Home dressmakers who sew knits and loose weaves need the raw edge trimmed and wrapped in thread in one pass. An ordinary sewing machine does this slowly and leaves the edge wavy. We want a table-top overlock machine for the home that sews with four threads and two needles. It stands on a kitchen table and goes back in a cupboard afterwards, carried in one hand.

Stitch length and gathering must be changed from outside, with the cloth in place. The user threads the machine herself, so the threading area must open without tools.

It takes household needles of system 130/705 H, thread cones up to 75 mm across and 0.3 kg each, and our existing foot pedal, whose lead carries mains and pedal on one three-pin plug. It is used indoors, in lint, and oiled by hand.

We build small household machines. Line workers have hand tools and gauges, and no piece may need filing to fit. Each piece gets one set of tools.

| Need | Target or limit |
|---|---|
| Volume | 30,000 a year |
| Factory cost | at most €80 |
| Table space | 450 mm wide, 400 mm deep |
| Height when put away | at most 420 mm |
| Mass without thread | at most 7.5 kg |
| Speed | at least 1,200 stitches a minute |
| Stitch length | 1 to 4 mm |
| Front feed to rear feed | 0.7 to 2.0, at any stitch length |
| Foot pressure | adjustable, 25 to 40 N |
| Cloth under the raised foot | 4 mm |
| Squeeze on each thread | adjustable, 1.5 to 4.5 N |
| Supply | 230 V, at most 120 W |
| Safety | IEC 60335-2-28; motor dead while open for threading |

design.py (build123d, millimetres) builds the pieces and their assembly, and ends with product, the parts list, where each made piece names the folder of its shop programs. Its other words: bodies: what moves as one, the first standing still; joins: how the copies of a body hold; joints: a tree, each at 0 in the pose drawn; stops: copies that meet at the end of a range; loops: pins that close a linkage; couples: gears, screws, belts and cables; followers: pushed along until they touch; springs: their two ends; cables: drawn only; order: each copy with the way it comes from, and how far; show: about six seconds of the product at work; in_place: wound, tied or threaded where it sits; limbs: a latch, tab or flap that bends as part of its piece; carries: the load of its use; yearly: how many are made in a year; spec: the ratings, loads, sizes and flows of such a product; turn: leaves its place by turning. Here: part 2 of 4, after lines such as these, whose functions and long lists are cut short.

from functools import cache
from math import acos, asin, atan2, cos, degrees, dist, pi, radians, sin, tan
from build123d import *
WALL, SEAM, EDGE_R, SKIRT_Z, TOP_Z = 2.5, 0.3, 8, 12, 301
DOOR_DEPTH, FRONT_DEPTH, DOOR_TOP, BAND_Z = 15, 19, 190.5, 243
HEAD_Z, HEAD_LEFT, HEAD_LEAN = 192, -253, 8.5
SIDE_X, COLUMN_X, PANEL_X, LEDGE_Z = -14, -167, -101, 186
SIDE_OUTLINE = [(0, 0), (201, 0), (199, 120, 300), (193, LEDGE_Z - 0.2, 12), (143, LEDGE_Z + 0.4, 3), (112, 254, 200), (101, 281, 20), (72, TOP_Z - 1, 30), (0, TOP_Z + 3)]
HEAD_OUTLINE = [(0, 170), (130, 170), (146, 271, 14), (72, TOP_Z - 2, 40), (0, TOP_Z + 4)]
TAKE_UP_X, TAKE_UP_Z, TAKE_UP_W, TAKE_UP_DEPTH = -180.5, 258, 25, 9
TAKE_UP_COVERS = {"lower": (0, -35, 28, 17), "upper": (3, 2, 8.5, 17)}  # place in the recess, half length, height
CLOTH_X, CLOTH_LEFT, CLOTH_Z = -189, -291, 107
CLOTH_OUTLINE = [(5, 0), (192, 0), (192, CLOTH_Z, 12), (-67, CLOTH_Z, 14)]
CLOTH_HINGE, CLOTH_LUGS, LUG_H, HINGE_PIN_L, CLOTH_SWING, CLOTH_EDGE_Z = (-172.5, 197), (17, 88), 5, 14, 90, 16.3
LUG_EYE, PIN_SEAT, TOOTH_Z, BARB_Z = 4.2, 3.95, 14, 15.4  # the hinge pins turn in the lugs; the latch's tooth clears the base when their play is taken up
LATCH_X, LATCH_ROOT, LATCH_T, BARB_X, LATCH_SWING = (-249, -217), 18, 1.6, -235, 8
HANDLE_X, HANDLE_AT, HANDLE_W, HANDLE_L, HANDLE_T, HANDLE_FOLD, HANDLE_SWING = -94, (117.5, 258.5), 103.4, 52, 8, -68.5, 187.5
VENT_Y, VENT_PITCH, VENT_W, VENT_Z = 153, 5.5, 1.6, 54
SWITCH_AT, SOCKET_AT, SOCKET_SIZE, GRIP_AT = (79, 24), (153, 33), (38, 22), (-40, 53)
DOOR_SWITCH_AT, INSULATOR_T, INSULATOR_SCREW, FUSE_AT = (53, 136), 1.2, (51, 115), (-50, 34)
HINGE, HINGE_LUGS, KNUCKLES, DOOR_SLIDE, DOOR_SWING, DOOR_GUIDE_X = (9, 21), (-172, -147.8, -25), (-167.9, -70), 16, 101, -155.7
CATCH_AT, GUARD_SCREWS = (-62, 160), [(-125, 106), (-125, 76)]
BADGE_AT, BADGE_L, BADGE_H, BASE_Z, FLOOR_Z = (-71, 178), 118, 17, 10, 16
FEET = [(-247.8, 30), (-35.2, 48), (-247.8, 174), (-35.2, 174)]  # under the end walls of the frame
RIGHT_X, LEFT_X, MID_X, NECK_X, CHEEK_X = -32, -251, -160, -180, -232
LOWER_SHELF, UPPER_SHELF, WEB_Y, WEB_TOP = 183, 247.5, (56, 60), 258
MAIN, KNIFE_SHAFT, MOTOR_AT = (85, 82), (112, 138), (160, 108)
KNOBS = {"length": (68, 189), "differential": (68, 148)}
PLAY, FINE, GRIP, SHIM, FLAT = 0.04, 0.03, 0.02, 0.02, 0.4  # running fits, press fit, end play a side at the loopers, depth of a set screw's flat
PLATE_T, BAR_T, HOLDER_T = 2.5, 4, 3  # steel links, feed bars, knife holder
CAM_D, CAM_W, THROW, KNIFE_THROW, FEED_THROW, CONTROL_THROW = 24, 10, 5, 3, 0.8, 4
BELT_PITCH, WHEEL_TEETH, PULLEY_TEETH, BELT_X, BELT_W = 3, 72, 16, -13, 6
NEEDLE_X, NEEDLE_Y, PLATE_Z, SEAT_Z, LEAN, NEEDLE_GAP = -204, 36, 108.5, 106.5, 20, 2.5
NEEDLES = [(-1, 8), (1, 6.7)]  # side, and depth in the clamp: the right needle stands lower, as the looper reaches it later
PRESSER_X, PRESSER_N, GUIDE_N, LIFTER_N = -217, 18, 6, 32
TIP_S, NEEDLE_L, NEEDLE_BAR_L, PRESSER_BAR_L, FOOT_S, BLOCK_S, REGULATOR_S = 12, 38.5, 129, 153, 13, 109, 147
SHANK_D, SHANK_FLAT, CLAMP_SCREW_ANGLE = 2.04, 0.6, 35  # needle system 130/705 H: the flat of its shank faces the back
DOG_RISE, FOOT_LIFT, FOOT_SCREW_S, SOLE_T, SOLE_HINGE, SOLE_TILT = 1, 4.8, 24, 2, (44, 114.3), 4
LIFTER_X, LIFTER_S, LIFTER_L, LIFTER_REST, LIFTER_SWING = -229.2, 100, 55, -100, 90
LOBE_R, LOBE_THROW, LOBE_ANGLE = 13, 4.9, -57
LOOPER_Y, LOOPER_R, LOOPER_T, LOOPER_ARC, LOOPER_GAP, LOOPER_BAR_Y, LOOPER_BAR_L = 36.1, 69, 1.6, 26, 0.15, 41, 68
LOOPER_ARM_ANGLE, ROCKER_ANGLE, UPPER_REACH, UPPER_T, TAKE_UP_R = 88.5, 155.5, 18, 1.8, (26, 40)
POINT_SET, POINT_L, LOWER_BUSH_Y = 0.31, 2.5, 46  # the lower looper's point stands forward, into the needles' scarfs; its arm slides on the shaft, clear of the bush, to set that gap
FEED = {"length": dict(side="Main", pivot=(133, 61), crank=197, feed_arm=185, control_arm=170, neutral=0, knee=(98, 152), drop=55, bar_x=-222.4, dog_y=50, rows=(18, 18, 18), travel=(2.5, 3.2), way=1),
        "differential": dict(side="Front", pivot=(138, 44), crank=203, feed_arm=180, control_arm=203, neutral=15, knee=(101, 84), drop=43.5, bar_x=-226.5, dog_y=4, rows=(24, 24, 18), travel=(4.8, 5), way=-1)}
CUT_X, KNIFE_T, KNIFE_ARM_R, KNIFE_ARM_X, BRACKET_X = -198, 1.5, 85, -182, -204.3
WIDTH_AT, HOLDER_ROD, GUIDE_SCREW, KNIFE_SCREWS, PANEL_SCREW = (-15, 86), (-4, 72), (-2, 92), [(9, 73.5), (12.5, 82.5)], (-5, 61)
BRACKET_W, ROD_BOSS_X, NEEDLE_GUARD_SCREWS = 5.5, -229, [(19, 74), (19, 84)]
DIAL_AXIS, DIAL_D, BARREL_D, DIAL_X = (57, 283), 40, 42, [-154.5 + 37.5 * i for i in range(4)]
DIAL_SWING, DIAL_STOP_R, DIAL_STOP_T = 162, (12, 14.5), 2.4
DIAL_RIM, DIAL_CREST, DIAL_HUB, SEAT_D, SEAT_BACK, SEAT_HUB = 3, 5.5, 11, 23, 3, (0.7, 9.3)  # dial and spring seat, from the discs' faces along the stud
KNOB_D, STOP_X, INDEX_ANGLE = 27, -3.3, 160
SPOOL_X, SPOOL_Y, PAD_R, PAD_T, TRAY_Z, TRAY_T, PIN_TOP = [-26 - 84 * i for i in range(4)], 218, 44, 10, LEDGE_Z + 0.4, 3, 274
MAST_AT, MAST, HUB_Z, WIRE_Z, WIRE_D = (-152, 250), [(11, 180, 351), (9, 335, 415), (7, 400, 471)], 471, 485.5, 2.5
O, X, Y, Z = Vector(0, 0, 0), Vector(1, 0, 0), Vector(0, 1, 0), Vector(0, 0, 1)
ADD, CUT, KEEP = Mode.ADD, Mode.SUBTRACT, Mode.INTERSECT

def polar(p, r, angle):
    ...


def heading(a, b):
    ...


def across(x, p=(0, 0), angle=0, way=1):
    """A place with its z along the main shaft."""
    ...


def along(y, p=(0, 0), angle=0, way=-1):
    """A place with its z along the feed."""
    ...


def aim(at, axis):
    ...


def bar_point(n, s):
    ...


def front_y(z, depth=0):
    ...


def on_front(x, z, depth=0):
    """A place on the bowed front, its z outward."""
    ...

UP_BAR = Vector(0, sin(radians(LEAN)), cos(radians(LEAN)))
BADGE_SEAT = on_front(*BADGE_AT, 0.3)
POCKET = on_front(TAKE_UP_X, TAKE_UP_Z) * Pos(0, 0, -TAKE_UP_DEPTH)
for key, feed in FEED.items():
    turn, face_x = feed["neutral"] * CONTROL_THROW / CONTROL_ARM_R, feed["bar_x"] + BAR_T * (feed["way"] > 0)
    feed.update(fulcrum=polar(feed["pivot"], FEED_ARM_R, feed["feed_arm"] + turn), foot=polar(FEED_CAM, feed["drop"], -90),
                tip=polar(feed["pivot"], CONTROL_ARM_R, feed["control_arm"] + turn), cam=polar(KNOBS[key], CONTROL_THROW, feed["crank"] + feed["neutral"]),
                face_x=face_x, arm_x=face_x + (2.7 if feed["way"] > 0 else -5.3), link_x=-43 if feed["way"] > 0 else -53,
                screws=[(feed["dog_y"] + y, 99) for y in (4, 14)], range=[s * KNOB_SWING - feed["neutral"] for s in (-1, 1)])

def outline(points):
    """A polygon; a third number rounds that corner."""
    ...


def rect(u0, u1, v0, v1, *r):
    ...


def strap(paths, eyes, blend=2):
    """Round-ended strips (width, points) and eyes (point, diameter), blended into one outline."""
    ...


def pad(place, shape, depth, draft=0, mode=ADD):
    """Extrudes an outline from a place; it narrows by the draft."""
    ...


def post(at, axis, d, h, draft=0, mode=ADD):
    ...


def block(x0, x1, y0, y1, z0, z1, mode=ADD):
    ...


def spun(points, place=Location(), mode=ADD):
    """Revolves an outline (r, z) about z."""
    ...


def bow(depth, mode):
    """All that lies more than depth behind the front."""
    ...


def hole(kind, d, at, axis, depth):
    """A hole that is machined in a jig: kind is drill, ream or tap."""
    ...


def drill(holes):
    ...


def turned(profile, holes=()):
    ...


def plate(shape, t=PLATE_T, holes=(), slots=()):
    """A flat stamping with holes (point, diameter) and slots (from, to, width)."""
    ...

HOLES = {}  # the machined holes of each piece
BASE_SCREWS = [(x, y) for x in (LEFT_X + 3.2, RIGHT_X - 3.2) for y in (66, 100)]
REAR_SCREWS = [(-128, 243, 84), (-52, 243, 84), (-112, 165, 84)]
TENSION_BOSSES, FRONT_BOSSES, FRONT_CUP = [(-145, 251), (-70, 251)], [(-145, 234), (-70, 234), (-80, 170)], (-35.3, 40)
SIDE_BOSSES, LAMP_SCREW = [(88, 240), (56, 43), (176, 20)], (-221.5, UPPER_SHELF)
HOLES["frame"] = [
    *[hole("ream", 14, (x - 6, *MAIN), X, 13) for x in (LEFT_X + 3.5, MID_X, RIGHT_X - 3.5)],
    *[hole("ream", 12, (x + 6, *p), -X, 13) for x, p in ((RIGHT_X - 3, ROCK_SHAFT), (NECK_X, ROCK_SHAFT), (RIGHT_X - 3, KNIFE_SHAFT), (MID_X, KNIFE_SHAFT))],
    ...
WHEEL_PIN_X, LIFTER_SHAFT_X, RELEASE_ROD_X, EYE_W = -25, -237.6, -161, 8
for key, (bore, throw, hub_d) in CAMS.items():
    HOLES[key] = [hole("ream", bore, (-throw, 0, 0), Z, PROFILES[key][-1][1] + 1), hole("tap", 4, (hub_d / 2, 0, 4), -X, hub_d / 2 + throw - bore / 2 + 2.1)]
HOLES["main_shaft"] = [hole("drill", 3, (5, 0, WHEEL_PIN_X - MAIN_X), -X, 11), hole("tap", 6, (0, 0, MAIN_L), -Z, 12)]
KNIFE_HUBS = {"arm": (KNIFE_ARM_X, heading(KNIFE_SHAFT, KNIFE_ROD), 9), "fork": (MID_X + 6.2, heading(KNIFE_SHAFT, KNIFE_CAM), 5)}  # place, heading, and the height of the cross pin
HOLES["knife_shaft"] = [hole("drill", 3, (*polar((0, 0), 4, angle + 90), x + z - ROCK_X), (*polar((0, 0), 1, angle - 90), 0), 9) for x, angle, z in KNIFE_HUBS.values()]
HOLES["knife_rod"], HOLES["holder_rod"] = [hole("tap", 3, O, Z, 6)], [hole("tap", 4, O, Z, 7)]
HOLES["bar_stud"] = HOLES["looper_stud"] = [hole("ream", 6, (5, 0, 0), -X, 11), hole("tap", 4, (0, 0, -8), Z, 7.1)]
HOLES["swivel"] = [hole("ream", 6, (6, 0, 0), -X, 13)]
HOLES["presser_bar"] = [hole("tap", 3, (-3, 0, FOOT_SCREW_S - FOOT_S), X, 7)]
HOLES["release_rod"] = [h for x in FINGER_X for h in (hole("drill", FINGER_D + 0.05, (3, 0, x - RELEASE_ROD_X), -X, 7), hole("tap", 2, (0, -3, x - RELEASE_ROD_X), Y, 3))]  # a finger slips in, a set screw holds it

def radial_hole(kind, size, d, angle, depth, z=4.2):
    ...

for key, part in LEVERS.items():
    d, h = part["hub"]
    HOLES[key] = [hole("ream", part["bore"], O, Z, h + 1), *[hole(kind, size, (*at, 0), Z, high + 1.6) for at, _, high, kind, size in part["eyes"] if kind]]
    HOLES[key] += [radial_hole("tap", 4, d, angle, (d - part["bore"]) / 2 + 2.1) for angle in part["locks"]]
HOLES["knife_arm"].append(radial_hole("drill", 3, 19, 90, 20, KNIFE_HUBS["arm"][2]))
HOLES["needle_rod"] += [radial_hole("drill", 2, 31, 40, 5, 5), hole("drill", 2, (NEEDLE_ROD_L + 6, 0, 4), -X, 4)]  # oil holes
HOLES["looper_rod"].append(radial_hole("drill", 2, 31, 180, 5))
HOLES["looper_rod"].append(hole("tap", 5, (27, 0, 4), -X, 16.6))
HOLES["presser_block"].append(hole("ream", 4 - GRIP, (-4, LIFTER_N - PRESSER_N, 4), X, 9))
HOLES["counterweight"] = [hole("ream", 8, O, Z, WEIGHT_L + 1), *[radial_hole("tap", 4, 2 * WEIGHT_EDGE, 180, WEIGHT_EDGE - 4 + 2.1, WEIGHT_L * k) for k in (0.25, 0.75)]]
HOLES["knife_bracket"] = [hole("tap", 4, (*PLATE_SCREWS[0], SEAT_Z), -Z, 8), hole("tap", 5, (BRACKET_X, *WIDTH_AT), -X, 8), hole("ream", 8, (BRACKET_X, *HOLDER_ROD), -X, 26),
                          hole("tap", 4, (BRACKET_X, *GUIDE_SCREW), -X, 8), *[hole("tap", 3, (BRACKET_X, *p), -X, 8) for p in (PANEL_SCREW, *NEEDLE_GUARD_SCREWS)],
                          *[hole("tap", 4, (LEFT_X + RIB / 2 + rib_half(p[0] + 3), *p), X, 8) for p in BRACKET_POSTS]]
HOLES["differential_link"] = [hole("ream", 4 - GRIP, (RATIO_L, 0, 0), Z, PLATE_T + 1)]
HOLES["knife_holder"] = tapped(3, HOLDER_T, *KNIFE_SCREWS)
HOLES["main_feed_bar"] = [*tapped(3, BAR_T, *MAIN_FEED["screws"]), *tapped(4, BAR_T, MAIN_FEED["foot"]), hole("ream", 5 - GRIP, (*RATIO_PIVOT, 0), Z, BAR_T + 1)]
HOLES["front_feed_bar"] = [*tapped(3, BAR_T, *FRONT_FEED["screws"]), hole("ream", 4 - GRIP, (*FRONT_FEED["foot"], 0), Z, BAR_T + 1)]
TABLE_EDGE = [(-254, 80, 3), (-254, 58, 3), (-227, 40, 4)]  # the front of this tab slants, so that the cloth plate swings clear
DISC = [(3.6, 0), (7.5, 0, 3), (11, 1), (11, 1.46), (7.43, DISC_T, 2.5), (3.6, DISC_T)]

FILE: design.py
for key, feed in FEED.items():
    HOLES[feed["side"].lower() + "_feed_dog"] = [hole("drill", 3.2, (feed["bar_x"] + BAR_T, *at), X, 3) for at in feed["screws"]]
HOLES["upper_looper"] = [hole("ream", 5.93, O, -Z, 7), hole("drill", 0.9, (2.8 - UPPER_REACH, -5.5, -1.1), Y, 3.5)]

def make_lower_looper():  # its point passes through the needles' scarfs, its flat front behind their blades
    r, t = LOOPER_R, LOOPER_T
    point, front = Rot(0, 0, LOOPER_ARC) * across(r - 30), -t - POINT_SET
    with BuildPart() as p:
        with BuildSketch():
            with BuildLine():
                heel, tip = polar((0, 0), r, -2), polar((0, 0), r - 0.1, LOOPER_ARC)
                a, b, c = polar((0, 0), r, LOOPER_ARC - 3), polar((0, 0), r - 2.6, LOOPER_ARC - 3), polar((0, 0), r - 2.6, 2)
                RadiusArc(heel, a, -r)
                Polyline(a, tip, polar(tip, 0.4, 200), b)
                RadiusArc(b, c, r - 2.6)
                Polyline(c, (53, 2.2), (53, -2.3), heel)
            make_face()
        extrude(amount=front)
        pad(point, [(-40, -t), (-POINT_L, -t), (0, front), (-40, front)], 31, mode=CUT)
        pad(point, [(-3.4, 0), (0, front + 0.4), (1, front + 0.4), (1, 0)], 31, mode=CUT)
        pad(Location(), strap([(8, [(40, 0), (51, 0)])], []), -t)
        for at, d in (((40, 0), 3.2), ((49, 0), 3.2), (polar((0, 0), r - 1.3, LOOPER_ARC - 3.5), 1.1), ((r - 2.2, 0), 1.5)):
            post((*at, 0), -Z, d, t, mode=CUT)
    return p.part


def make_upper_looper(drilled=True):  # it passes behind the lower looper and in front of the needles
    y = LOOPER_Y + LOOPER_GAP - LOOPER_BAR_Y
    with BuildPart() as p:
        post(O, -Z, 9, 6, 1)
        pad(Location(), [(1, y), (1, 0), (-4, 0), (-6, y + UPPER_T), (2.2 - UPPER_REACH, y + UPPER_T), (-UPPER_REACH, y + 0.5), (-UPPER_REACH, y)], -2.2)
        pad(along(0), [(-UPPER_REACH, -0.5), (2.2 - UPPER_REACH, -2.2), (-UPPER_REACH, -2.2)], 6, mode=CUT)
        post(O, -Z, 5.6, 6, mode=CUT)
        drill(HOLES["upper_looper"] * drilled)
    return p.part


def make_needle_guard():  # the needles' points rise between its lips as the looper takes their loops
    x, low, high = BRACKET_X - BRACKET_W, -12, -9.6
    with BuildPart() as p:
        pad(across(x), [(15, 70, 3), (23, 70, 3), (23, 85, 4), bar_point(1.5, low - 1), bar_point(1.5, high), bar_point(-1.8, high), (15, 88, 3)], -2)
        for lip in ([(0.48, low), (1.5, low), (1.5, high), (0.48, high)], [(-1.8, low), (-0.6, low), (-0.6, high - 0.8), (-0.9, high), (-1.8, high)]):
            pad(across(x), [bar_point(*q) for q in lip], NEEDLE_X + NEEDLE_GAP - x, 0.6)
        for at in NEEDLE_GUARD_SCREWS:
            post((x, *at), -X, 3.4, 2, mode=CUT)
    return p.part


NEEDLE_SCREWS = [Pos(s * NEEDLE_GAP / 2, 0, 3.5) * Rot(0, 0, s * CLAMP_SCREW_ANGLE) * aim(-Y * (SHANK_D / 2 + 3), -Y) for s, _ in NEEDLES]
HOLES["needle_clamp"] = [hole("ream", 6, (0, 0, 17), -Z, 6), hole("tap", 3, (0, -6, 14.4), Y, 4.3),
                         *[hole("tap", 3, (at * Pos(0, 0, 1.5)).position, -Plane(at).z_dir, 5.3) for at in NEEDLE_SCREWS]]

def make_needle_clamp(drilled=True):
    with BuildPart() as p:
        post(O, Z, 12, 17, 0.6)
        pad(Location(), rect(-2.8, 2.8, -8.6, -4, 1), 1.5)  # thread guide
        post((0, 0, 17), -Z, 5.7, 6, 0.6, CUT)
        for s, depth in NEEDLES:
            x = s * NEEDLE_GAP / 2
            post((x, -7.2, 0), Z, 1.2, 1.5, mode=CUT)
            with BuildPart(mode=CUT):  # the seat for the flat shank of a 130/705 H needle
                post((x, 0, 0), Z, SHANK_D + 0.06, depth)
                block(x - 2, x + 2, SHANK_FLAT, 2, 0, depth, CUT)
        drill(HOLES["needle_clamp"] * drilled)
    return p.part


SOLE_Z, SHANK_X = PLATE_Z + DOG_RISE, PRESSER_X - 5.5
SOLE_UNDER, SOLE_EARS = [(1, SOLE_Z + 7), (16, SOLE_Z), (80, SOLE_Z)], (SHANK_X - 2.5, PRESSER_X + 4)
HOLES["presser_foot"] = [hole("drill", 2, (SOLE_EARS[0], *SOLE_HINGE), X, 15)]
HOLES["foot_shank"] = [hole("drill", 2.1, (SHANK_X, *SOLE_HINGE), X, 10.5)]


def make_presser_foot(drilled=True):  # the sole rocks between the two dogs
    left, right, y = SOLE_EARS[0], NEEDLE_X + 2.8, SOLE_HINGE[0]
    notch = [(right, NEEDLE_Y - 2), (NEEDLE_X - 8, NEEDLE_Y - 2, 1), (NEEDLE_X - 8, NEEDLE_Y + 3, 1), (right, NEEDLE_Y + 3)]  # for the needles and the upper looper
    with BuildPart() as p:
        pad(across(-250), SOLE_UNDER + [(u, z + SOLE_T) for u, z in SOLE_UNDER[::-1]], 70)
        pad(Pos(0, 0, 100), [(-217.5, 11, 4), (right, 11, 4), *notch, (right, 71, 2), (left, 71, 2), (left, 38, 2), (-217.5, 31, 2)], 30, mode=KEEP)
        for x in SOLE_EARS:
            pad(Pos(0, 0, SOLE_Z + SOLE_T), rect(x, x + 2.4, y - 3, y + 3), 5.6, 0.6)
        drill(HOLES["presser_foot"] * drilled)
    return p.part


def make_foot_shank(drilled=True):  # it is screwed to the side of the bar, and its toe and heel stop the sole
    drop = SOLE_HINGE[1] - SOLE_Z - SOLE_T
    toe, heel = (polar(polar(SOLE_HINGE, drop, tilt - 90), reach, tilt) for reach, tilt in ((-3.5, -SOLE_TILT), (8, SOLE_TILT)))
    saddle = [bar_point(PRESSER_N + n, s) + (r,) for n, s, r in ((5, 15, 2), (5, FOOT_SCREW_S + 5, 3), (-5, FOOT_SCREW_S + 5, 3), (-5, 17, 2))]
    with BuildPart() as p:
        pad(across(PRESSER_X), [toe, heel, *saddle, (41, 117.2, 2)], SHANK_X - PRESSER_X, 0.6)
        post((PRESSER_X, *SOLE_HINGE), X, 4.8, SOLE_EARS[1] - 0.1 - PRESSER_X, 0.6)
        post((PRESSER_X, *bar_point(PRESSER_N, 8)), UP_BAR, 6 - PLAY, 25, mode=CUT)
        post((PRESSER_X, *bar_point(PRESSER_N, FOOT_SCREW_S)), -X, 3.2, 6, mode=CUT)
        drill(HOLES["foot_shank"] * drilled)
    return p.part


HOLES["lifter"] = [hole("ream", 6, O, Z, 9.5), radial_hole("tap", 4, 14, -55, 6.1, 5.6)]


def make_lifter(drilled=True):  # the lobe lifts over the whole swing and ends in a flat, past centre
    up, grip = 90 - LEAN - LIFTER_SWING, polar((0, 0), LIFTER_L, LIFTER_REST)
    crest = polar((0, 0), BLOCK_S + 2 + FOOT_LIFT - LIFTER_S, up)
    with BuildPart() as p:
        post((*polar((0, 0), LOBE_THROW, LOBE_ANGLE), 0), Z, 2 * LOBE_R, 3)
        pad(Location(), [(0, 0), polar(crest, 4, up - 90), polar(crest, 25, up + 90), polar((0, 0), 25, 100 + up)], 3, mode=KEEP)
        pad(Location(), strap([(7, [(0, 0), grip])], [(grip, 12)]), 3)
        post(O, Z, 14, 8.5, 0.6)
        post((0, 0, 8.5), -Z, 5.7, 8.5, 0.6, CUT)
        drill(HOLES["lifter"] * drilled)
    return p.part


FORK_REACH = dist(KNIFE_SHAFT, MAIN)
HOLES["knife_fork"] = [hole("ream", 8, O, Z, 11), radial_hole("drill", 3, 18, 90, 19, KNIFE_HUBS["fork"][2])]


def make_knife_fork(finished=True):  # its jaws are ground to the eccentric
    reach, half = FORK_REACH, CAM_D / 2 - 0.15
    side = [(0, 5), (reach - 30, 5, 6), (reach - 16, half + 5, 8), (reach + 8, half + 5, 1.5), (reach + 8, half, 1.5), (reach - 18, half, 10)]
    with BuildPart() as p:
        post(O, Z, 18, 10, 0.6)
        pad(Location(), side + [(u, -v, *r) for u, v, *r in side[::-1]], 5, 0.6)
        post((0, 0, 10), -Z, 7.7, 10, 0.6, CUT)
        if finished:
            block(reach - 7, reach + 9, -CAM_D / 2, CAM_D / 2, 0, 5, CUT)
            drill(HOLES["knife_fork"])
    return p.part


# ---------------------------------------------------------------- covers: each body is the outside at t = 0 and the room within at t = WALL
def inset(points, t):
    return Face(outline(points).outer_wire().offset_2d(-t, Kind.INTERSECTION)) if t else outline(points)


def head_x(z):
    return HEAD_LEFT + (z - HEAD_Z) * tan(radians(HEAD_LEAN))


@cache
def front_body(t):
    with BuildPart() as p:
        pad(along(75), inset([(0.5, -20), (0.5, TOP_Z, 10), (head_x(TOP_Z), TOP_Z, 10), (head_x(150), 150), (head_x(150), -20)], t), 80, 0.6)
        bow(t, KEEP)
        skin = p.faces().filter_by(GeomType.CYLINDER).sort_by(SortBy.AREA)[-1]
        fillet([e for e in skin.edges() if e.center().Z > 160 or e.center().X > -10], EDGE_R - t)
        pad(POCKET * Pos(0, 0, TAKE_UP_DEPTH + 1), rect(-TAKE_UP_W / 2 - t, TAKE_UP_W / 2 + t, -95, 13 + t, 12 + t), -TAKE_UP_DEPTH - 1 - t, 3, CUT)
    return p.part


def barrel(t):
    r, x0, x1 = BARREL_D / 2 - t, -168 + t, -10 - t
    with BuildPart() as p:
        spun([(0, x0 - 0.6), (r - 6, x0), (r, x0 + 1, 5 - t), (r, x1 - 1, 5 - t), (r - 6, x1), (0, x1)], across(0, DIAL_AXIS))
        if t:
            pad(along(75), rect(-200, 0, 200, TOP_Z - t), 80, 0.6, KEEP)
    return p.part


def dial_window(x):
    with BuildPart() as p:
        pad(Pos(0, 0, DIAL_AXIS[1] - 17), [(x + 0.3, 30), (x + 17.7, 30), (x + 18.2, 74), (x - 0.2, 74)], 60)
    return p.part


def boss(at, y, depth=2.4):
    """A boss from the inside of the front back to y, for a tapping screw."""
    x, z = at
    with BuildPart() as p:
        post((x, front_y(z) - 3, z), Y, 6.6, y - front_y(z) + 3, 0.6)
        bow(depth, KEEP)
        post((x, y, z), -Y, 2.35, y - front_y(z, depth) - 0.4, 0.6, CUT)
    return p.part


@cache
def tension_body(t):
    with BuildPart() as p:
        add(front_body(t))
        add(barrel(t))
    return p.part


def make_tension_cover():
    with BuildPart() as p:
        add(tension_body(0))
        add(tension_body(WALL), mode=CUT)
        bow(FRONT_DEPTH, CUT)
        pad(along(100), [(-300, -50), (10, -50), (10, BAND_Z + 2), (-14, BAND_Z + 2), (-14, BAND_Z + 6), (-17, BAND_Z + 6), (-17, BAND_Z + 2), (-161, BAND_Z + 2), (-161, BAND_Z + 6), (-164, BAND_Z + 6), (-164, BAND_Z + SEAM), (-300, BAND_Z + SEAM)], 120, mode=CUT)
        for x in DIAL_X:
            add(dial_window(x), mode=CUT)
            pad(on_front(x + 1.5, 262, 1.1), rect(-1.4, 1.4, -12, 12), 3, mode=CUT)
            pad(along(DIAL_AXIS[0] - 19.5, (x, DIAL_AXIS[1])), rect(18.3, 25, -DIAL_STOP_T / 2, DIAL_STOP_T / 2), DIAL_STOP_R[0] - 20, 0.6)  # the dial's stop
            with BuildPart(mode=CUT):  # the field for the thread's mark
                block(x - 8, x - 3, 30, DIAL_AXIS[0] - 8, DIAL_AXIS[1] - 7, DIAL_AXIS[1] + 14)
                post((x - 9, *DIAL_AXIS), X, BARREL_D - 1.2, 7, mode=CUT)
        for at in TENSION_BOSSES:
            add(boss(at, WEB_Y[0]))
    return p.part


LEVER_HINGE, LEVER_TILT = (DOOR_SWITCH_AT[0] - 8.2, DOOR_SWITCH_AT[1] - 11.5), 0.7  # the door switch's lever, pressed 2.3 degrees past its switching point
STRIKER = polar(polar(LEVER_HINGE, 43.5, 90 + LEVER_TILT), 0.9, 180 + LEVER_TILT)
UNDER_HEAD = [(-20, -50), (100, -50), (100, HEAD_Z - 0.9), (-20, HEAD_Z + 0.5)]


RAIL_Y, RAIL_HOOKS = front_y(199, 1.8), (-163.5, -124, -86, -49, -43)


def hook_window(x):  # it leaves the hook a lip that keeps the thread, 2 in front of the rail
    with BuildPart() as p:
        pad(along(RAIL_Y + 4, (x, 198)), rect(-1.7, 1.7, -2.3, 2.3), 12, 1)
    return p.part


def make_front_cover():
    with BuildPart() as p:
        add(front_body(0))
        with BuildPart(mode=CUT):
            add(front_body(WALL))
            pad(across(COLUMN_X), [(0, 0), (80, 0), (80, HEAD_Z + 1.5), (0, HEAD_Z + 4)], 200, mode=CUT)
        with BuildPart(mode=CUT):
            pad(across(-300), UNDER_HEAD, 310)
            with BuildPart(mode=CUT):  # the panel behind the door
                pad(along(100), [(PANEL_X, 28), (-14, 28), (-14, 18), (5, 18), (5, HEAD_Z + 1), (PANEL_X, HEAD_Z + 1)], 120)
                bow(DOOR_DEPTH + 0.8, KEEP)
        with BuildPart():
            pad(along(100), [(PANEL_X, 28), (-14, 28), (-14, 18), (-0.1, 18), (-0.1, HEAD_Z + 1), (PANEL_X, HEAD_Z + 1)], 120)
            bow(DOOR_DEPTH + 0.8, KEEP)
        bow(FRONT_DEPTH, CUT)
        block(-300, 10, -20, 100, BAND_Z, 320, CUT)
        pad(along(RAIL_Y), rect(-168, -40, 196.3, 201.7, 1), 6, 5)  # thread rail and its hooks
        for x in RAIL_HOOKS:
            pad(along(RAIL_Y, (x, 199.5)), rect(-1.5, 1.5, -3.2, 4.8, 1), 9.5, 3)
            add(hook_window(x), mode=CUT)
        for x in (-214, -201):
            pad(along(front_y(HEAD_Z, 1.5), (x, HEAD_Z + 1.8)), rect(-5, 5, -1.4, 1.4, 1), 5, 3)
        for x, z in ((-217, 198), (-208, 198), (-199, 198), (-163, 206), (-125, 206)):
            post((x, front_y(z, 0.6), z), -Y, 2.6, 2, mode=CUT)
        block(CATCH_AT[0] - 5.5, CATCH_AT[0] + 6 + DOOR_SLIDE, 0, 50, CATCH_AT[1] - 4.5, CATCH_AT[1] + 6.5, CUT)
        block(-47, -21 + DOOR_SLIDE, 0, 50, STRIKER[1] - 3, STRIKER[1] + 3, CUT)  # too narrow for a finger
        block(RIGHT_X + 3.4, RIGHT_X + 9.4, 0, 50, STRIKER[1] - 10, STRIKER[1] + 8, CUT)  # for the lever of the door switch
        block(TAKE_UP_X - 11, TAKE_UP_X - 7, 0, 60, 198, 240, CUT)  # for the take-up
        for at in FRONT_BOSSES:
            add(boss(at, WEB_Y[0], 2.4 if at[1] > HEAD_Z else FRONT_DEPTH - 1))
        with BuildPart():
            post((FRONT_CUP[0], 15, FRONT_CUP[1]), Y, 12, 27, 1.5)
            bow(FRONT_DEPTH - 1, KEEP)
        post((FRONT_CUP[0], 15, FRONT_CUP[1]), Y, 8, 24.5, 1.5, CUT)
        post((FRONT_CUP[0], 15, FRONT_CUP[1]), Y, 3.4, 30, mode=CUT)
    return p.part


@cache
def door_body():
    """The outside of the door without its finger dish."""
    with BuildPart() as p:
        add(front_body(0))
        block(-195, 10, -10, 100, 0, HEAD_Z - 1, KEEP)
    return p.part


HOLES["door"] = [hole("drill", 4.2, (x - 3, *HINGE), X, 6) for x in KNUCKLES]
CATCH_Y, GUARD_Y = 37.7, 20


def make_door(drilled=True):
    gx, gz = GRIP_AT
    dish = [(0, -8), (14, -8, 2), (22.5, 1), (0, 1)]
    with BuildPart() as p:
        add(door_body())
        with BuildPart(mode=CUT):
            add(front_body(WALL))
            spun([(0, -8 - WALL), (15, -8 - WALL, 4), (26, 1), (0, 1)], on_front(gx, gz), CUT)
        spun(dish, on_front(gx, gz), CUT)
        pad(on_front(gx + 8, gz, 8.5), [(-7, -1), (8, -3), (8, 3), (-7, 1)], 3.5, 9)
        bow(DOOR_DEPTH, CUT)
        pad(along(100), [(-188, SKIRT_Z), (5, SKIRT_Z), (5, DOOR_TOP), (-132, DOOR_TOP, 3), (-138, 34), (-188, 34)], 120, mode=KEEP)
        pad(across(-6), [(27, DOOR_TOP + 1), (42, DOOR_TOP + 1), (42, 172), (36.5, 172), (34, DOOR_TOP - 3, 6)], 10, mode=CUT)
        pad(on_front(gx, 81, 0.3), [(-12, -2), (2, -2), (2, -4.5), (11, 0), (2, 4.5), (2, 2), (-12, 2)], 0.9)
        pad(BADGE_SEAT, rect(-BADGE_L / 2 - 0.2, BADGE_L / 2 + 0.2, -BADGE_H / 2 - 0.2, BADGE_H / 2 + 0.2, 2), 1, mode=CUT)
        for x in KNUCKLES:
            pad(along(2.2), rect(x - 2.1, x + 2.1, HINGE[1] - 4.2, HINGE[1] + 4.2), -11, 1)
        pad(along(12.5, (KNUCKLES[0], HINGE[1])), rect(-1.9, 1.9, -2.2, 2.2), -7, 1)  # open, this tail leans on the guide of the base
        y, z = STRIKER
        pad(along(front_y(z, 1.6)), rect(-28.5 - DOOR_SLIDE, -22.5, z - 2.3, z + 0.3), front_y(z, 1.6) - y, 0.7)
        add(boss(CATCH_AT, CATCH_Y))
        for at in GUARD_SCREWS:
            add(boss(at, GUARD_Y - 4 * (at[1] < 80)))
        drill(HOLES["door"] * drilled)
    return p.part


def make_badge():
    with BuildPart() as p:
        pad(Location(), rect(-BADGE_L / 2, BADGE_L / 2, -BADGE_H / 2, BADGE_H / 2, 2), 1.8, 3)
    return p.part


CHUTE = [(front_y(34.5), 34.5), (14, 68), (24, 108), (25.5, 118.5)]
SHIELD, SHIELD_X, GAUGE_Y = [(12, 119.5), (20, DOOR_TOP)], -200, 13.3  # it stands in front of the upper knife, beside the toe of the foot


def make_waste_guard():
    with BuildPart() as p:
        pad(across(-188), CHUTE + [(y + WALL, min(z, 118)) for y, z in CHUTE[::-1]], 49)
        for x in (-176, -171, -166):
            pad(across(x - 0.7), [(18.9, 87), (22.2, 104), (24.4, 118), (26, 118), (25, 108), (20, 87)], 1.4)
        with BuildPart():
            pad(across(-210), SHIELD + [(y + WALL, z - 0.3) for y, z in SHIELD[::-1]], 80)
            pad(along(40), [(SHIELD_X, 118, 2), (-138, 118), (-132.6, DOOR_TOP), (-165, DOOR_TOP - 4, 70), (SHIELD_X, 160, 25)], 40, mode=KEEP)
            for x in (-194, -189, -179):  # seam gauge
                block(x - 0.6, x + 0.6, 10, GAUGE_Y, 118, 127, CUT)
            block(-198, -178, 10, GAUGE_Y, 127, 128, CUT)
            with BuildPart(mode=CUT):  # the facet toward the door
                pad(across(-160), [(y + 0.6, z) for y, z in SHIELD] + [(0, DOOR_TOP), (0, SHIELD[0][1])], 40)
                pad(along(40), [(-149, 110), (-125, 110), (-125, 194), (-149, 159, 100)], 40, mode=KEEP)
        pad(along(25.5), rect(-148.5, -139.5, 110, 117.5, 2), 2.4)
        with BuildPart():  # the cheek that joins chute and shield
            pad(across(-150), [CHUTE[0], *[(y + WALL, min(z, 118)) for y, z in CHUTE], (14.5, 123), (18.8, 163), (front_y(163), 163), (front_y(125), 125), (front_y(90), 90)], 20)
            pad(Location(), [(-140.6, 0), (-140.95, 30), (-138.15, 30), (-138.5, 0)], 200, mode=KEEP)
        for x, z in GUARD_SCREWS:
            y = GUARD_Y - 4 * (z < 80)
            pad(along(y), rect(-140, x + 5, z - 5, z + 5), -WALL)
            post((x, y, z), Y, 3.2, WALL, mode=CUT)
    return p.part


def make_take_up_cover(key):
    _, _, high, rise = TAKE_UP_COVERS[key]
    low = -high
    with BuildPart() as p:
        pad(Location(), [(-5, low, 2), (5, low, 2), (5, high, 4.5), (-5, high, 4.5)], rise, 2)
        fillet(p.edges().group_by(Axis.Z)[-1], 1.3)
        pad(Location(), rect(-2.8, 2.8, low + 2.2, high - 2.6, 1.5), rise - 2.2, 2, CUT)
        post((0, high - 6, rise), -Z, 2.6, 0.5, mode=CUT)
    return p.part


@cache
def side_body(t):
    with BuildPart() as p:
        pad(across(SIDE_X), inset([(-20, -20), (201, -20), *SIDE_OUTLINE[2:-1], (-20, TOP_Z + 4)], t), -SIDE_X - t, 1.5)
        fillet([e for e in p.edges().group_by(Axis.X)[-1] if e.center().Y > 0 and e.center().Z > 0], EDGE_R - t)
    return p.part


def belt_line(big, small):
    """The outline round the handwheel and the motor pulley, at these radii."""
    lean = degrees(asin((big - small) / dist(MAIN, MOTOR_AT)))
    a, b, c, d = (polar(at, r, heading(MAIN, MOTOR_AT) + s * (90 - lean)) for s in (1, -1) for at, r in ((MAIN, big), (MOTOR_AT, small))[::s])
    with BuildSketch() as sketch:
        with BuildLine():
            Line(b, a)
            TangentArc(a, d, tangent=Vector(a) - Vector(b))
            Line(d, c)
            TangentArc(c, b, tangent=Vector(c) - Vector(d))
        make_face()
    return sketch.face()

def make_side_cover():
    with BuildPart() as p:
        add(side_body(0))
        add(side_body(WALL), mode=CUT)
        bow(FRONT_DEPTH + SEAM, KEEP)
        block(-20, 10, 0, 220, -30, SKIRT_Z, CUT)
        with BuildPart():  # guards round the belt and the terminals of the power switch
            y, z = SWITCH_AT
            pad(across(-2), belt_line(41, 15), -23, 0.7)
            pad(across(-25), belt_line(39.3, 13.3), 23, 0.7, CUT)
            pad(across(-2), rect(y - 13, y + 13, z - 8, z + 10.5), -22, 0.7)
            pad(across(-24), rect(y - 11.3, y + 11.3, z - 10, z + 8.8), 22, 0.7, CUT)
        pad(across(-0.7), [(104, 262), (134, 88), (131, 50), (131, 0), (220, 0), (220, 262)], 2, mode=CUT)
        post((-5, *MAIN), X, 69, 10, mode=CUT)
        for key, at in KNOBS.items():
            pad(across(-2, at, -FEED[key]["neutral"]), rect(11, 17, -1.5, 1.5), -3.7)  # the knob's stop
            post((STOP_X, *at), X, KNOB_D + 1, 10, mode=CUT)
            pad(across(-0.4, polar(at, 19, INDEX_ANGLE), INDEX_ANGLE), rect(-1.5, 1.5, -2.5, 2.5, 1.4), 1, mode=CUT)  # the mark that it is read by
        post((-0.4, *polar(MAIN, 39, INDEX_ANGLE)), X, 3, 1, mode=CUT)
        for (y, z), (w, h) in ((SWITCH_AT, (19.3, 13)), (SOCKET_AT, SOCKET_SIZE)):
            block(-5, 5, y - w / 2, y + w / 2, z - h / 2, z + h / 2, CUT)
        for i in range(7):
            block(-3, 5, VENT_Y + i * VENT_PITCH - VENT_W / 2, VENT_Y + i * VENT_PITCH + VENT_W / 2, VENT_Z, 107 if i < 2 else 178 - 2 * max(i - 4, 0) ** 2, CUT)
        for at in SIDE_BOSSES:
            post((-2, *at), -X, 6.5, -2 - RIGHT_X, 0.6)
            post((RIGHT_X, *at), X, 2.4, 24, 0.6, CUT)
    return p.part


@cache
def rear_body(t):
    with BuildPart() as p:
        pad(across(-180), inset(SIDE_OUTLINE, t), 190)
        pad(Pos(0, 0, -10), [(COLUMN_X + t - 0.3, 0), (20, 0), (20, 220), (COLUMN_X + t + 2, 220)], 330, mode=KEEP)
        with BuildPart():  # the head
            pad(across(-270), inset(HEAD_OUTLINE, t), 120)
            pad(along(40), [(head_x(160) + t - 0.3, 160), (COLUMN_X + 9 - t, 160), (COLUMN_X + 9 - t, 320), (head_x(320) + t - 0.3, 320)], -120, 1, KEEP)
            left = faces().sort_by(Axis.X)[0]
            fillet([e for e in left.edges() if e.center().Y > 45 and e.center().Z > 180], 5 - t)
    return p.part


TRAY_SCREWS = [(-145, 155), (-68, 155)]
KNOB_HOLE = (PRESSER_X, bar_point(PRESSER_N, 189.5)[0], 292), -Z, 28.6, 22  # from above
HANDLE_PINS = [aim((HANDLE_X + s * (HANDLE_W / 2 + 6), *HANDLE_AT), X * -s) for s in (-1, 1)]
CLOTH_PINS = [aim((*CLOTH_HINGE, z + LUG_H / 2 + s * (HINGE_PIN_L - LUG_H / 2)), Z * -s) for z, s in zip(CLOTH_LUGS, (1, -1))]
HOLES["rear_cover"] = [hole("drill", 4.5, (*at, LEDGE_Z + 0.5), -Z, 4) for at in TRAY_SCREWS]


def half_eye(side, way):
    """Half the width of the eye in a handle lug: a slot that is open to the back (way 1), or through the wall to the front (way -1)."""
    (y, z), x, width, reach = HANDLE_AT, HANDLE_X + side * (HANDLE_W + LUG_H + 0.1) / 2, LUG_H / 2 + 0.3, 14
    middle, taper = x + side * way * width / 2, reach * tan(radians(1))
    with BuildPart() as p:
        post((x, y, z), X * side * way, LUG_EYE, width)
        pad(along(y + way * reach, (middle, z), 0, -way), rect(-width / 2 - taper, width / 2 + taper, -LUG_EYE / 2 - taper, LUG_EYE / 2 + taper), reach, 1)
    return p.part


def make_rear_cover(drilled=True):
    with BuildPart() as p:
        add(rear_body(0))
        y, z = HANDLE_AT
        for s in (-1, 1):
            with BuildPart():  # the handle's lugs
                pad(along(y - 13, (HANDLE_X + s * (HANDLE_W + LUG_H + 0.1) / 2, z)), rect(-LUG_H / 2, LUG_H / 2, -5.5, 5.5), -20, 0.6)
                pad(across(-200), rect(y - 20, y + 5.3, z - 5.6, z + 5.6, 5), 200, mode=KEEP)
            add([half_eye(s, way) for way in (-1, 1)], mode=CUT)
        add(rear_body(WALL), mode=CUT)
        bow(FRONT_DEPTH + SEAM, KEEP)
        block(SIDE_X - SEAM, 30, 0, 220, -20, 320, CUT)
        block(-300, 30, 0, 220, -20, SKIRT_Z, CUT)
        pad(across(COLUMN_X - 0.5), [(0, 0), (220, 0), (220, HEAD_Z - 1.8), (0, HEAD_Z + 0.5)], -130, mode=CUT)
        for y, z0, z1 in ((190, 0, FLOOR_Z), (147, 0, 104), (122.5, KNIFE_SHAFT[1] - 10.5, KNIFE_SHAFT[1] + 10.5), (100, 168, HEAD_Z)):
            pad(across(COLUMN_X - 5), [(0, z0 - 1), (y, z0), (y, z1), (0, z1 + 1)], 14, mode=CUT)
        x, y = CLOTH_HINGE
        for z in CLOTH_LUGS:
            with BuildPart():  # the cloth plate's lugs; their ends stop it
                pad(across(COLUMN_X + 2), rect(y - 4.6, y + 4.2, z, z + LUG_H), -14, 0.6)
                pad(Location(), [(x + 10, y - 4.7), (x - 5.08, y - 4.7, 4.8), (x - 5.08, y + 4.3, 1), (x + 10, y + 4.3)], 200, mode=KEEP)
            post((x, y, z), Z, LUG_EYE, LUG_H, mode=CUT)
        add([dial_window(x) for x in DIAL_X], mode=CUT)
        post(*KNOB_HOLE, 2, CUT)
        post((FUSE_AT[0], 190, FUSE_AT[1]), Y, 12.7, 20, mode=CUT)
        with BuildPart():
            for x, z, y in REAR_SCREWS:
                post((x, 220, z), -Y, 14 + (220 - y) * 0.035, 220 - y, 1)
            add(rear_body(1), mode=KEEP)
        for x, z, y in REAR_SCREWS:
            post((x, 220, z), -Y, 9.5 + (217.5 - y) * 0.035, 217.5 - y, 1, CUT)
            post((x, y, z), Y, 4.5, 5, mode=CUT)
        drill(HOLES["rear_cover"] * drilled)
    return p.part


@cache
def cloth_body(t):
    with BuildPart() as p:
        pad(across(COLUMN_X - 0.5), inset([(18, -20), (192, -20), *CLOTH_OUTLINE[2:]], t), CLOTH_LEFT + t - COLUMN_X + 0.5, 0.7)
        fillet([e for e in p.edges().group_by(Axis.X)[0] if e.center().Z > 0], EDGE_R - t)
    return p.part


CLOTH_KNUCKLES = [z + s * (LUG_H + 0.1) for z, s in zip(CLOTH_LUGS, (1, -1))]
HOLES["cloth_plate"] = [hole("ream", PIN_SEAT, (at * Pos(0, 0, HINGE_PIN_L - LUG_H)).position, -Plane(at).z_dir, LUG_H + 3) for at in CLOTH_PINS]


def make_cloth_plate(drilled=True):  # it swings open to the left
    x, y = CLOTH_HINGE
    with BuildPart() as p:
        add(cloth_body(0))
        for z in CLOTH_KNUCKLES:
            with BuildPart():
                pad(across(COLUMN_X - 0.5), rect(y - 7, y + 4.5, z, z + LUG_H), -12, 0.6)
                pad(Location(), rect(x - 4.5, x + 10, y - 12, y + 4.6, 4), 200, mode=KEEP)
        add(cloth_body(WALL), mode=CUT)
        with BuildPart(mode=CUT):  # the lower edge, but for the tooth that the latch holds
            block(-300, COLUMN_X, -30, 200, -30, CLOTH_EDGE_Z)
            block(BARB_X + 0.3, BARB_X + 5, -30, 10, TOOTH_Z, CLOTH_EDGE_Z, CUT)
        block(CLOTH_X, -150, -80, 80, 0, 120, CUT)
        pad(Pos(0, 0, 100), [(-227.4, -13.3), (-185, -23.7), (-160, 81.8), *[(u - 0.4, v + 0.4 * s) for (u, v, _), s in zip(TABLE_EDGE, (1, -1, -1))]], 20, mode=CUT)
        drill(HOLES["cloth_plate"] * drilled)
    return p.part


HOLES["handle"] = [hole("ream", PIN_SEAT, (s * HANDLE_W / 2, 0, 0), X * -s, HANDLE_T + 3) for s in (-1, 1)]


def make_handle(drilled=True):  # it lies folded behind the dials
    def bail(t, start):
        outer, inner, top, under = HANDLE_W / 2 - t, HANDLE_W / 2 - HANDLE_T + t, HANDLE_L - t, HANDLE_L - 13 + t
        side = [(outer, top, 12 - t), (outer, start), (inner, start), (inner, under, 4 + t)]
        return side + [(-u, *rest) for u, *rest in side[::-1]]

    with BuildPart() as p:
        pad(Pos(0, 0, -HANDLE_T / 2), bail(0, -4.5), HANDLE_T, 1)
        fillet(p.edges().group_by(Axis.Z)[-1], 1.5)
        pad(Pos(0, 0, -HANDLE_T / 2), bail(WALL, -2), HANDLE_T - WALL, 1, CUT)
        drill(HOLES["handle"] * drilled)
    return p.part


def make_end_panel():
    with BuildPart() as p:
        pad(across(CLOTH_X), [(-35.5, 66), (-2.5, 17), (1, 17), (3, 34), (15, 66)], -WALL)
        post((CLOTH_X - 1, *PANEL_SCREW), -X, 8.4, CLOTH_X - 1 - BRACKET_X, 1)
        post((BRACKET_X, *PANEL_SCREW), X, 3.7, 20, 0.6, CUT)
        block(CLOTH_X - 0.5, CLOTH_X, -5.5, -4.5, 18, 56, CUT)
    return p.part


LATCH = [(LATCH_X[0] - 2, 1, 0.8), (LATCH_X[0] - 2, LATCH_ROOT, 0.8), (LATCH_X[0], LATCH_ROOT, 0.8), (LATCH_X[0], -11, 2),
         (LATCH_X[1], -11, 2), (LATCH_X[1], LATCH_ROOT, 0.8), (LATCH_X[1] + 2, LATCH_ROOT, 0.8), (LATCH_X[1] + 2, -2, 0.8)]  # the tab at the front frees the cloth plate
BASE_OUTLINE = [*LATCH, (-190, -2, 1), (-190, 20), (-3.3, 20), (-3.3, 196, 7), (-162.3, 196, 2), (-162.3, 187, 2), (-286, 187, 7), (-286, 1, 4)]
LUG_Z, GUIDE_Z = HINGE[1] - 3.6, HINGE[1] + 2.4
HOLES["base"] = [hole("drill", 4.1, (x - 2.5, *HINGE), X, 5.5) for x in HINGE_LUGS]


def make_base(drilled=True):
    with BuildPart() as p:
        pad(Pos(0, 0, BASE_Z), BASE_OUTLINE, WALL)
        block(*LATCH_X, -12, LATCH_ROOT - 1, BASE_Z + LATCH_T, FLOOR_Z, CUT)
        pad(along(3), [(BARB_X - 8, BASE_Z + LATCH_T), (BARB_X, BASE_Z + LATCH_T), (BARB_X, BARB_Z), (BARB_X - 0.8, BARB_Z)], 7)
        for y in (30, 90, 150, 182):
            pad(Pos(0, 0, BASE_Z + WALL), rect(-250, -8, y - 0.9, y + 0.9), 3)
        for x in (-205, -140, -75, -10):
            pad(Pos(0, 0, BASE_Z + WALL), rect(x - 0.9, x + 0.9, 30, 182), 3)
        for at in BASE_SCREWS:
            post((*at, BASE_Z + WALL), Z, 9.5, FLOOR_Z - BASE_Z - WALL, 1)
            post((*at, BASE_Z), Z, 4.5, 10, mode=CUT)
        for at in FEET:  # the frame stands on these rings
            post((*at, BASE_Z + WALL), Z, 10, FLOOR_Z - BASE_Z - WALL, 1)
            post((*at, FLOOR_Z), -Z, 5, FLOOR_Z - BASE_Z - WALL, 1, CUT)
        with BuildPart():  # the guide keeps the door slid to the right until it is all but shut
            pad(Pos(DOOR_GUIDE_X, 0, GUIDE_Z), rect(-1.5, 1.5, 5.5, 25), 8.5, 0.6)
            pad(Pos(DOOR_GUIDE_X, 0, BASE_Z + WALL), rect(-1.7, 1.7, 20, 29), GUIDE_Z + 3 - BASE_Z - WALL, 0.6)
            post((DOOR_GUIDE_X - 3, *HINGE), X, 12.8, 6, mode=CUT)
        for x in HINGE_LUGS:
            pad(Pos(0, 0, LUG_Z), rect(x - 2, x + 2, 5.6, 25), 7.6, 1)
            pad(Pos(0, 0, LUG_Z), rect(x - 2, x + 2, 20, 25), -5.4)
        drill(HOLES["base"] * drilled)
    return p.part


# ---------------------------------------------------------------- wheel, knobs and dials
def flutes(count, r, width, z0, z1, depth, start=0):
    """Grooves that run out at the top."""
    with PolarLocations(0, count, start):
        pad(Pos(0, 0, z1), [(r - depth - 0.1, -width / 2.6), (r + 3, -width / 1.2), (r + 3, width / 1.2), (r - depth - 0.1, width / 2.6)], z0 - z1, 0.6, CUT)


WHEEL_R, PULLEY_R = (n * BELT_PITCH / (2 * pi) for n in (WHEEL_TEETH, PULLEY_TEETH))
BELT_LAND, WHEEL_FLANGE_X, WHEEL_SEAT_X = 0.38, -9.2, 25.5


HOLES["handwheel"] = [hole("ream", 10, (0, 0, WHEEL_SEAT_X), -Z, 57)]
HOLES["feed_knob"] = [hole("ream", 5.88, (0, 0, -3), Z, 15.6)]
HOLES["pressure_knob"] = [hole("ream", 8.28, (0, 0, 8), Z, 10.6)]


def make_handwheel(drilled=True):
    tip, hub_x = WHEEL_R - BELT_LAND, RIGHT_X + 2.2
    with BuildPart() as p:
        spun([(4.8, hub_x), (7.8, hub_x), (8.4, 22.5), (12, 24.8), (29.2, 22, 3), (30.8, -17), (tip, -17), (tip, WHEEL_FLANGE_X), (37, WHEEL_FLANGE_X), (37, WHEEL_FLANGE_X + 2), (33.6, WHEEL_FLANGE_X + 2),
              (31.8, 24.3, 4), (10, 28.4), (9.8, WHEEL_SEAT_X), (4.2, WHEEL_SEAT_X)])
        with PolarLocations(0, WHEEL_TEETH):  # belt teeth
            pad(Pos(0, 0, -17), [(tip - 1.25, -0.6), (tip + 0.1, -1.15), (tip + 0.1, 1.15), (tip - 1.25, 0.6)], 17 + WHEEL_FLANGE_X, mode=CUT)
        pad(Pos(0, 0, hub_x), rect(-10, 10, -1.65, 1.65), WHEEL_PIN_X + 1.5 - hub_x, 0.7, CUT)
        drill(HOLES["handwheel"] * drilled)
    return p.part


def make_knob(drilled=True):
    with BuildPart() as p:
        spun([(2.75, -3), (5, -3), (5.3, 15.5), (10.2, 15.5, 1), (11.3, -5.5), (13.5, -5.5), (13.3, 7), (12.9, 7.2), (12.5, 18, 1.5), (0, 18.5), (0, 15.7), (2.5, 15.7)])
        block(-1.5, 15, -15, 15, -6, -3, CUT)  # half of the skirt stays, to meet the stop
        flutes(12, 12.6, 2.6, 9.5, 19, 0.7)
        flutes(8, 13.4, 0.6, 3, 7.5, 0.3, INDEX_ANGLE)
        drill(HOLES["feed_knob"] * drilled)
    return p.part


def make_pressure_knob(drilled=True):
    with BuildPart() as p:
        spun([(3.9, 8), (6.2, 8), (6.4, 21), (10.3, 21, 1), (10.9, 0), (13.2, 0), (12.7, 22.5, 2.5), (0, 24), (0, 21.3), (3.7, 21.3)])
        flutes(12, 12.9, 2, 14, 25, 0.6)
        drill(HOLES["pressure_knob"] * drilled)
    return p.part


HOLES["dial"] = [hole("tap", 6, (0, 0, 16.5), -Z, 10.5)]

def make_dial(drilled=True):
    r = DIAL_D / 2
    with BuildPart() as p:
        spun([(2.3, DIAL_HUB), (4.9, DIAL_HUB), (5.1, 14), (r - 2.8, 14, 0.8), (r - 2.5, DIAL_RIM), (r - 0.05, DIAL_RIM), (r, DIAL_CREST), (r - 0.25, 16.5), (2.3, 16.5)])
        flutes(40, r - 0.1, 1.1, 8.5, 17, 0.6)
        with PolarLocations(0, 10, 4.5):
            pad(Pos(0, 0, DIAL_RIM), rect(r - 0.4, r + 1, -0.3, 0.3), DIAL_CREST - DIAL_RIM, mode=CUT)
        side = [polar(polar((0, 0), q, 180 - DIAL_SWING), DIAL_STOP_T / 2 - 0.1, 90 - DIAL_SWING) for q in DIAL_STOP_R]  # a lug keeps it within one turn
        pad(Pos(0, 0, 16.5), side + [(u, -v) for u, v in side[::-1]], 3.5, 0.6)
        drill(HOLES["dial"] * drilled)
    return p.part


SEAT_FACE = DISC[3][1]
HOLES["spring_seat"] = [hole("ream", 7.1, O, Z, SEAT_HUB[1] + 1)]


def make_spring_seat(drilled=True):  # it backs the moving disc at its rim, outside the release finger, and its long hub keeps both square on the stud
    (front, back), r = SEAT_HUB, SEAT_D / 2
    return turned([(3.4, front), (4.95, front), (5, SEAT_FACE), (r, SEAT_FACE), (r - 0.05, SEAT_BACK), (5.05, SEAT_BACK), (4.95, back), (3.3, back)], HOLES["spring_seat"] * drilled)


# ---------------------------------------------------------------- spool stand
def lobes(r, blend):
    return strap([(20, [(SPOOL_X[0], SPOOL_Y), (SPOOL_X[-1], SPOOL_Y)])], [((x, SPOOL_Y), 2 * r) for x in SPOOL_X], blend)


def finned(r, t):  # the section of a spool pin inside its cone holder
    return outline([polar((0, 0), dist((0, 0), p), heading((0, 0), p) + a) for a in range(0, 360, 90) for p in ((3, -t), (r, -t), (r, t), (3, t))])


def make_spool_tray():
    top = TRAY_Z + TRAY_T
    with BuildPart() as p:
        pad(Pos(0, 0, TRAY_Z), lobes(PAD_R - 6, 4), TRAY_T)
        pad(Pos(0, 0, TRAY_Z), rect(-160, -55, 148, SPOOL_Y, 5), TRAY_T)  # the tab, and its heel on the ledge
        pad(Pos(0, 0, TRAY_Z), rect(-156, -59, 178, 180), -0.42)
        pad(Pos(0, 0, TRAY_Z), rect(MAST_AT[0] - 14, MAST_AT[0] + 14, SPOOL_Y, MAST_AT[1] + 11, 8), TRAY_T)
        for y in (SPOOL_Y - 7, SPOOL_Y + 7):
            pad(Pos(0, 0, TRAY_Z), rect(SPOOL_X[-1], SPOOL_X[0], y - 1.3, y + 1.3), -15, 1)
        for x, end in ((MAST_AT[0] - 5, MAST_AT[1] - 5), (MAST_AT[0] + 5, MAST_AT[1] - 5), (-80, SPOOL_Y + 7)):
            with BuildPart():  # gussets bear on the back of the rear cover
                pad(Pos(0, 0, TRAY_Z), rect(x - 1.4, x + 1.4, 187, end), -26, 1)
                pad(across(-200), [(180, TRAY_Z), (180, TRAY_Z - 26), (200, TRAY_Z - 26), (MAST_AT[1], TRAY_Z - 4), (MAST_AT[1], TRAY_Z)], 200, mode=KEEP)
                add(rear_body(0), mode=CUT)
        for x in SPOOL_X:
            loft([Pos(x, SPOOL_Y, z) * finned(r, t) for z, r, t in ((top, 4.8, 1.2), (top + 55, 3.4, 0.6))], ruled=True)
            spun([(0, top + 55), (2.5, top + 55), (2.2, PIN_TOP, 1.8), (0, PIN_TOP)], Pos(x, SPOOL_Y))
        post((*MAST_AT, top), Z, 17, 14, 1)
        post((*MAST_AT, TRAY_Z), -Z, 17, TRAY_Z - MAST[0][1] + WALL, 1)
        post((*MAST_AT, top + 14), -Z, MAST[0][0] + 0.6, top + 14 - MAST[0][1], 0.55, CUT)
        post((*MAST_AT, MAST[0][1]), -Z, 4.5, WALL, mode=CUT)
        for at in TRAY_SCREWS:
            post((*at, TRAY_Z), Z, 4.5, TRAY_T, mode=CUT)
    return p.part


def make_spool_pad():
    return plate(lobes(PAD_R, 14), PAD_T, [((x, SPOOL_Y), 10) for x in SPOOL_X])


CONE = [(0, 0), (20, 0), (11.8, 51, 3), (0, 51)]


def make_cone_holder():
    with BuildPart() as p:
        spun(CONE)
        spun([(0, 0), (18, 0), (10.1, 49, 1), (0, 49)], mode=CUT)
        post(O, Z, 5.6, 52, mode=CUT)
        for angle in range(10, 360, 90):
            pad(Rot(0, 0, angle) * across(8), [(-4.5, -1), (4.5, -1), (1.2, 39), (-1.2, 39)], 15, mode=CUT)
    return p.part


def hanger(first, loops):
    """The wire leaves the hub, then forms its thread loops, 82 apart."""
    loop = [("BEND", 125, 3), ("FEED", 2), ("BEND", -35, 4), ("FEED", 5), ("BEND", -180, 3), ("FEED", 10.65), ("BEND", 90, 3), ("FEED", 72.4)]
    return (first + loop * loops)[:-3] + [("FEED", 19)]


# Wires are (start, heading, side of the first bend, moves).
# The hangers begin with a hook that is moulded into the hub, the guides and the take-up with an eye for their screw
EYE_R = 2.6
SCREW_EYE, THREAD_EYE = [("FEED", 0.5), ("BEND", 180, EYE_R), ("BEND", 90, EYE_R)], [("BEND", 180, EYE_R), ("BEND", 100, EYE_R)]
HUB_TOP = Vector(*MAST_AT, WIRE_Z)
WIRES = {"left_hanger": (HUB_TOP + (-9.5, 1, 0), X, -Y, hanger([("FEED", 1.5), ("BEND", 90, 3), ("FEED", 15), ("BEND", 90, 4), ("FEED", 27.5), ("TURN", 90)], 3)),
         "right_hanger": (HUB_TOP + (9.5, 1, 0), -X, -Y, hanger([("FEED", 1.5), ("BEND", 90, 3), ("FEED", 15), ("BEND", 90, 4), ("FEED", 29.5), ("TURN", -90)], 2)),
         "rear_hanger": (HUB_TOP + (5, 5.5, 0), -X, Y, hanger([("FEED", 2), ("BEND", 90, 3), ("FEED", 22.5), ("BEND", 90, 4), ("FEED", 13.5), ("TURN", 90)], 1)),
         "thread_guide": ((EYE_R, -0.5, 1), Y, -X, [*SCREW_EYE, ("FEED", 11), *THREAD_EYE, ("FEED", 0.3)]),
         "needle_take_up": ((EYE_R, -0.5, 1), Y, -X, [*SCREW_EYE, ("FEED", 8), ("TURN", 90), ("BEND", 45, 3), ("FEED", 4), ("BEND", -45, 3), ("FEED", 15), ("TURN", -90), *THREAD_EYE, ("FEED", 0.3)])}
HANGERS = [key for key in WIRES if "hanger" in key]
WIRE_SIZES = {key: WIRE_D if key in HANGERS else 2 for key in WIRES}
HOLES["hanger_hub"] = [hole("tap", 4, O, Z, 9.2)]
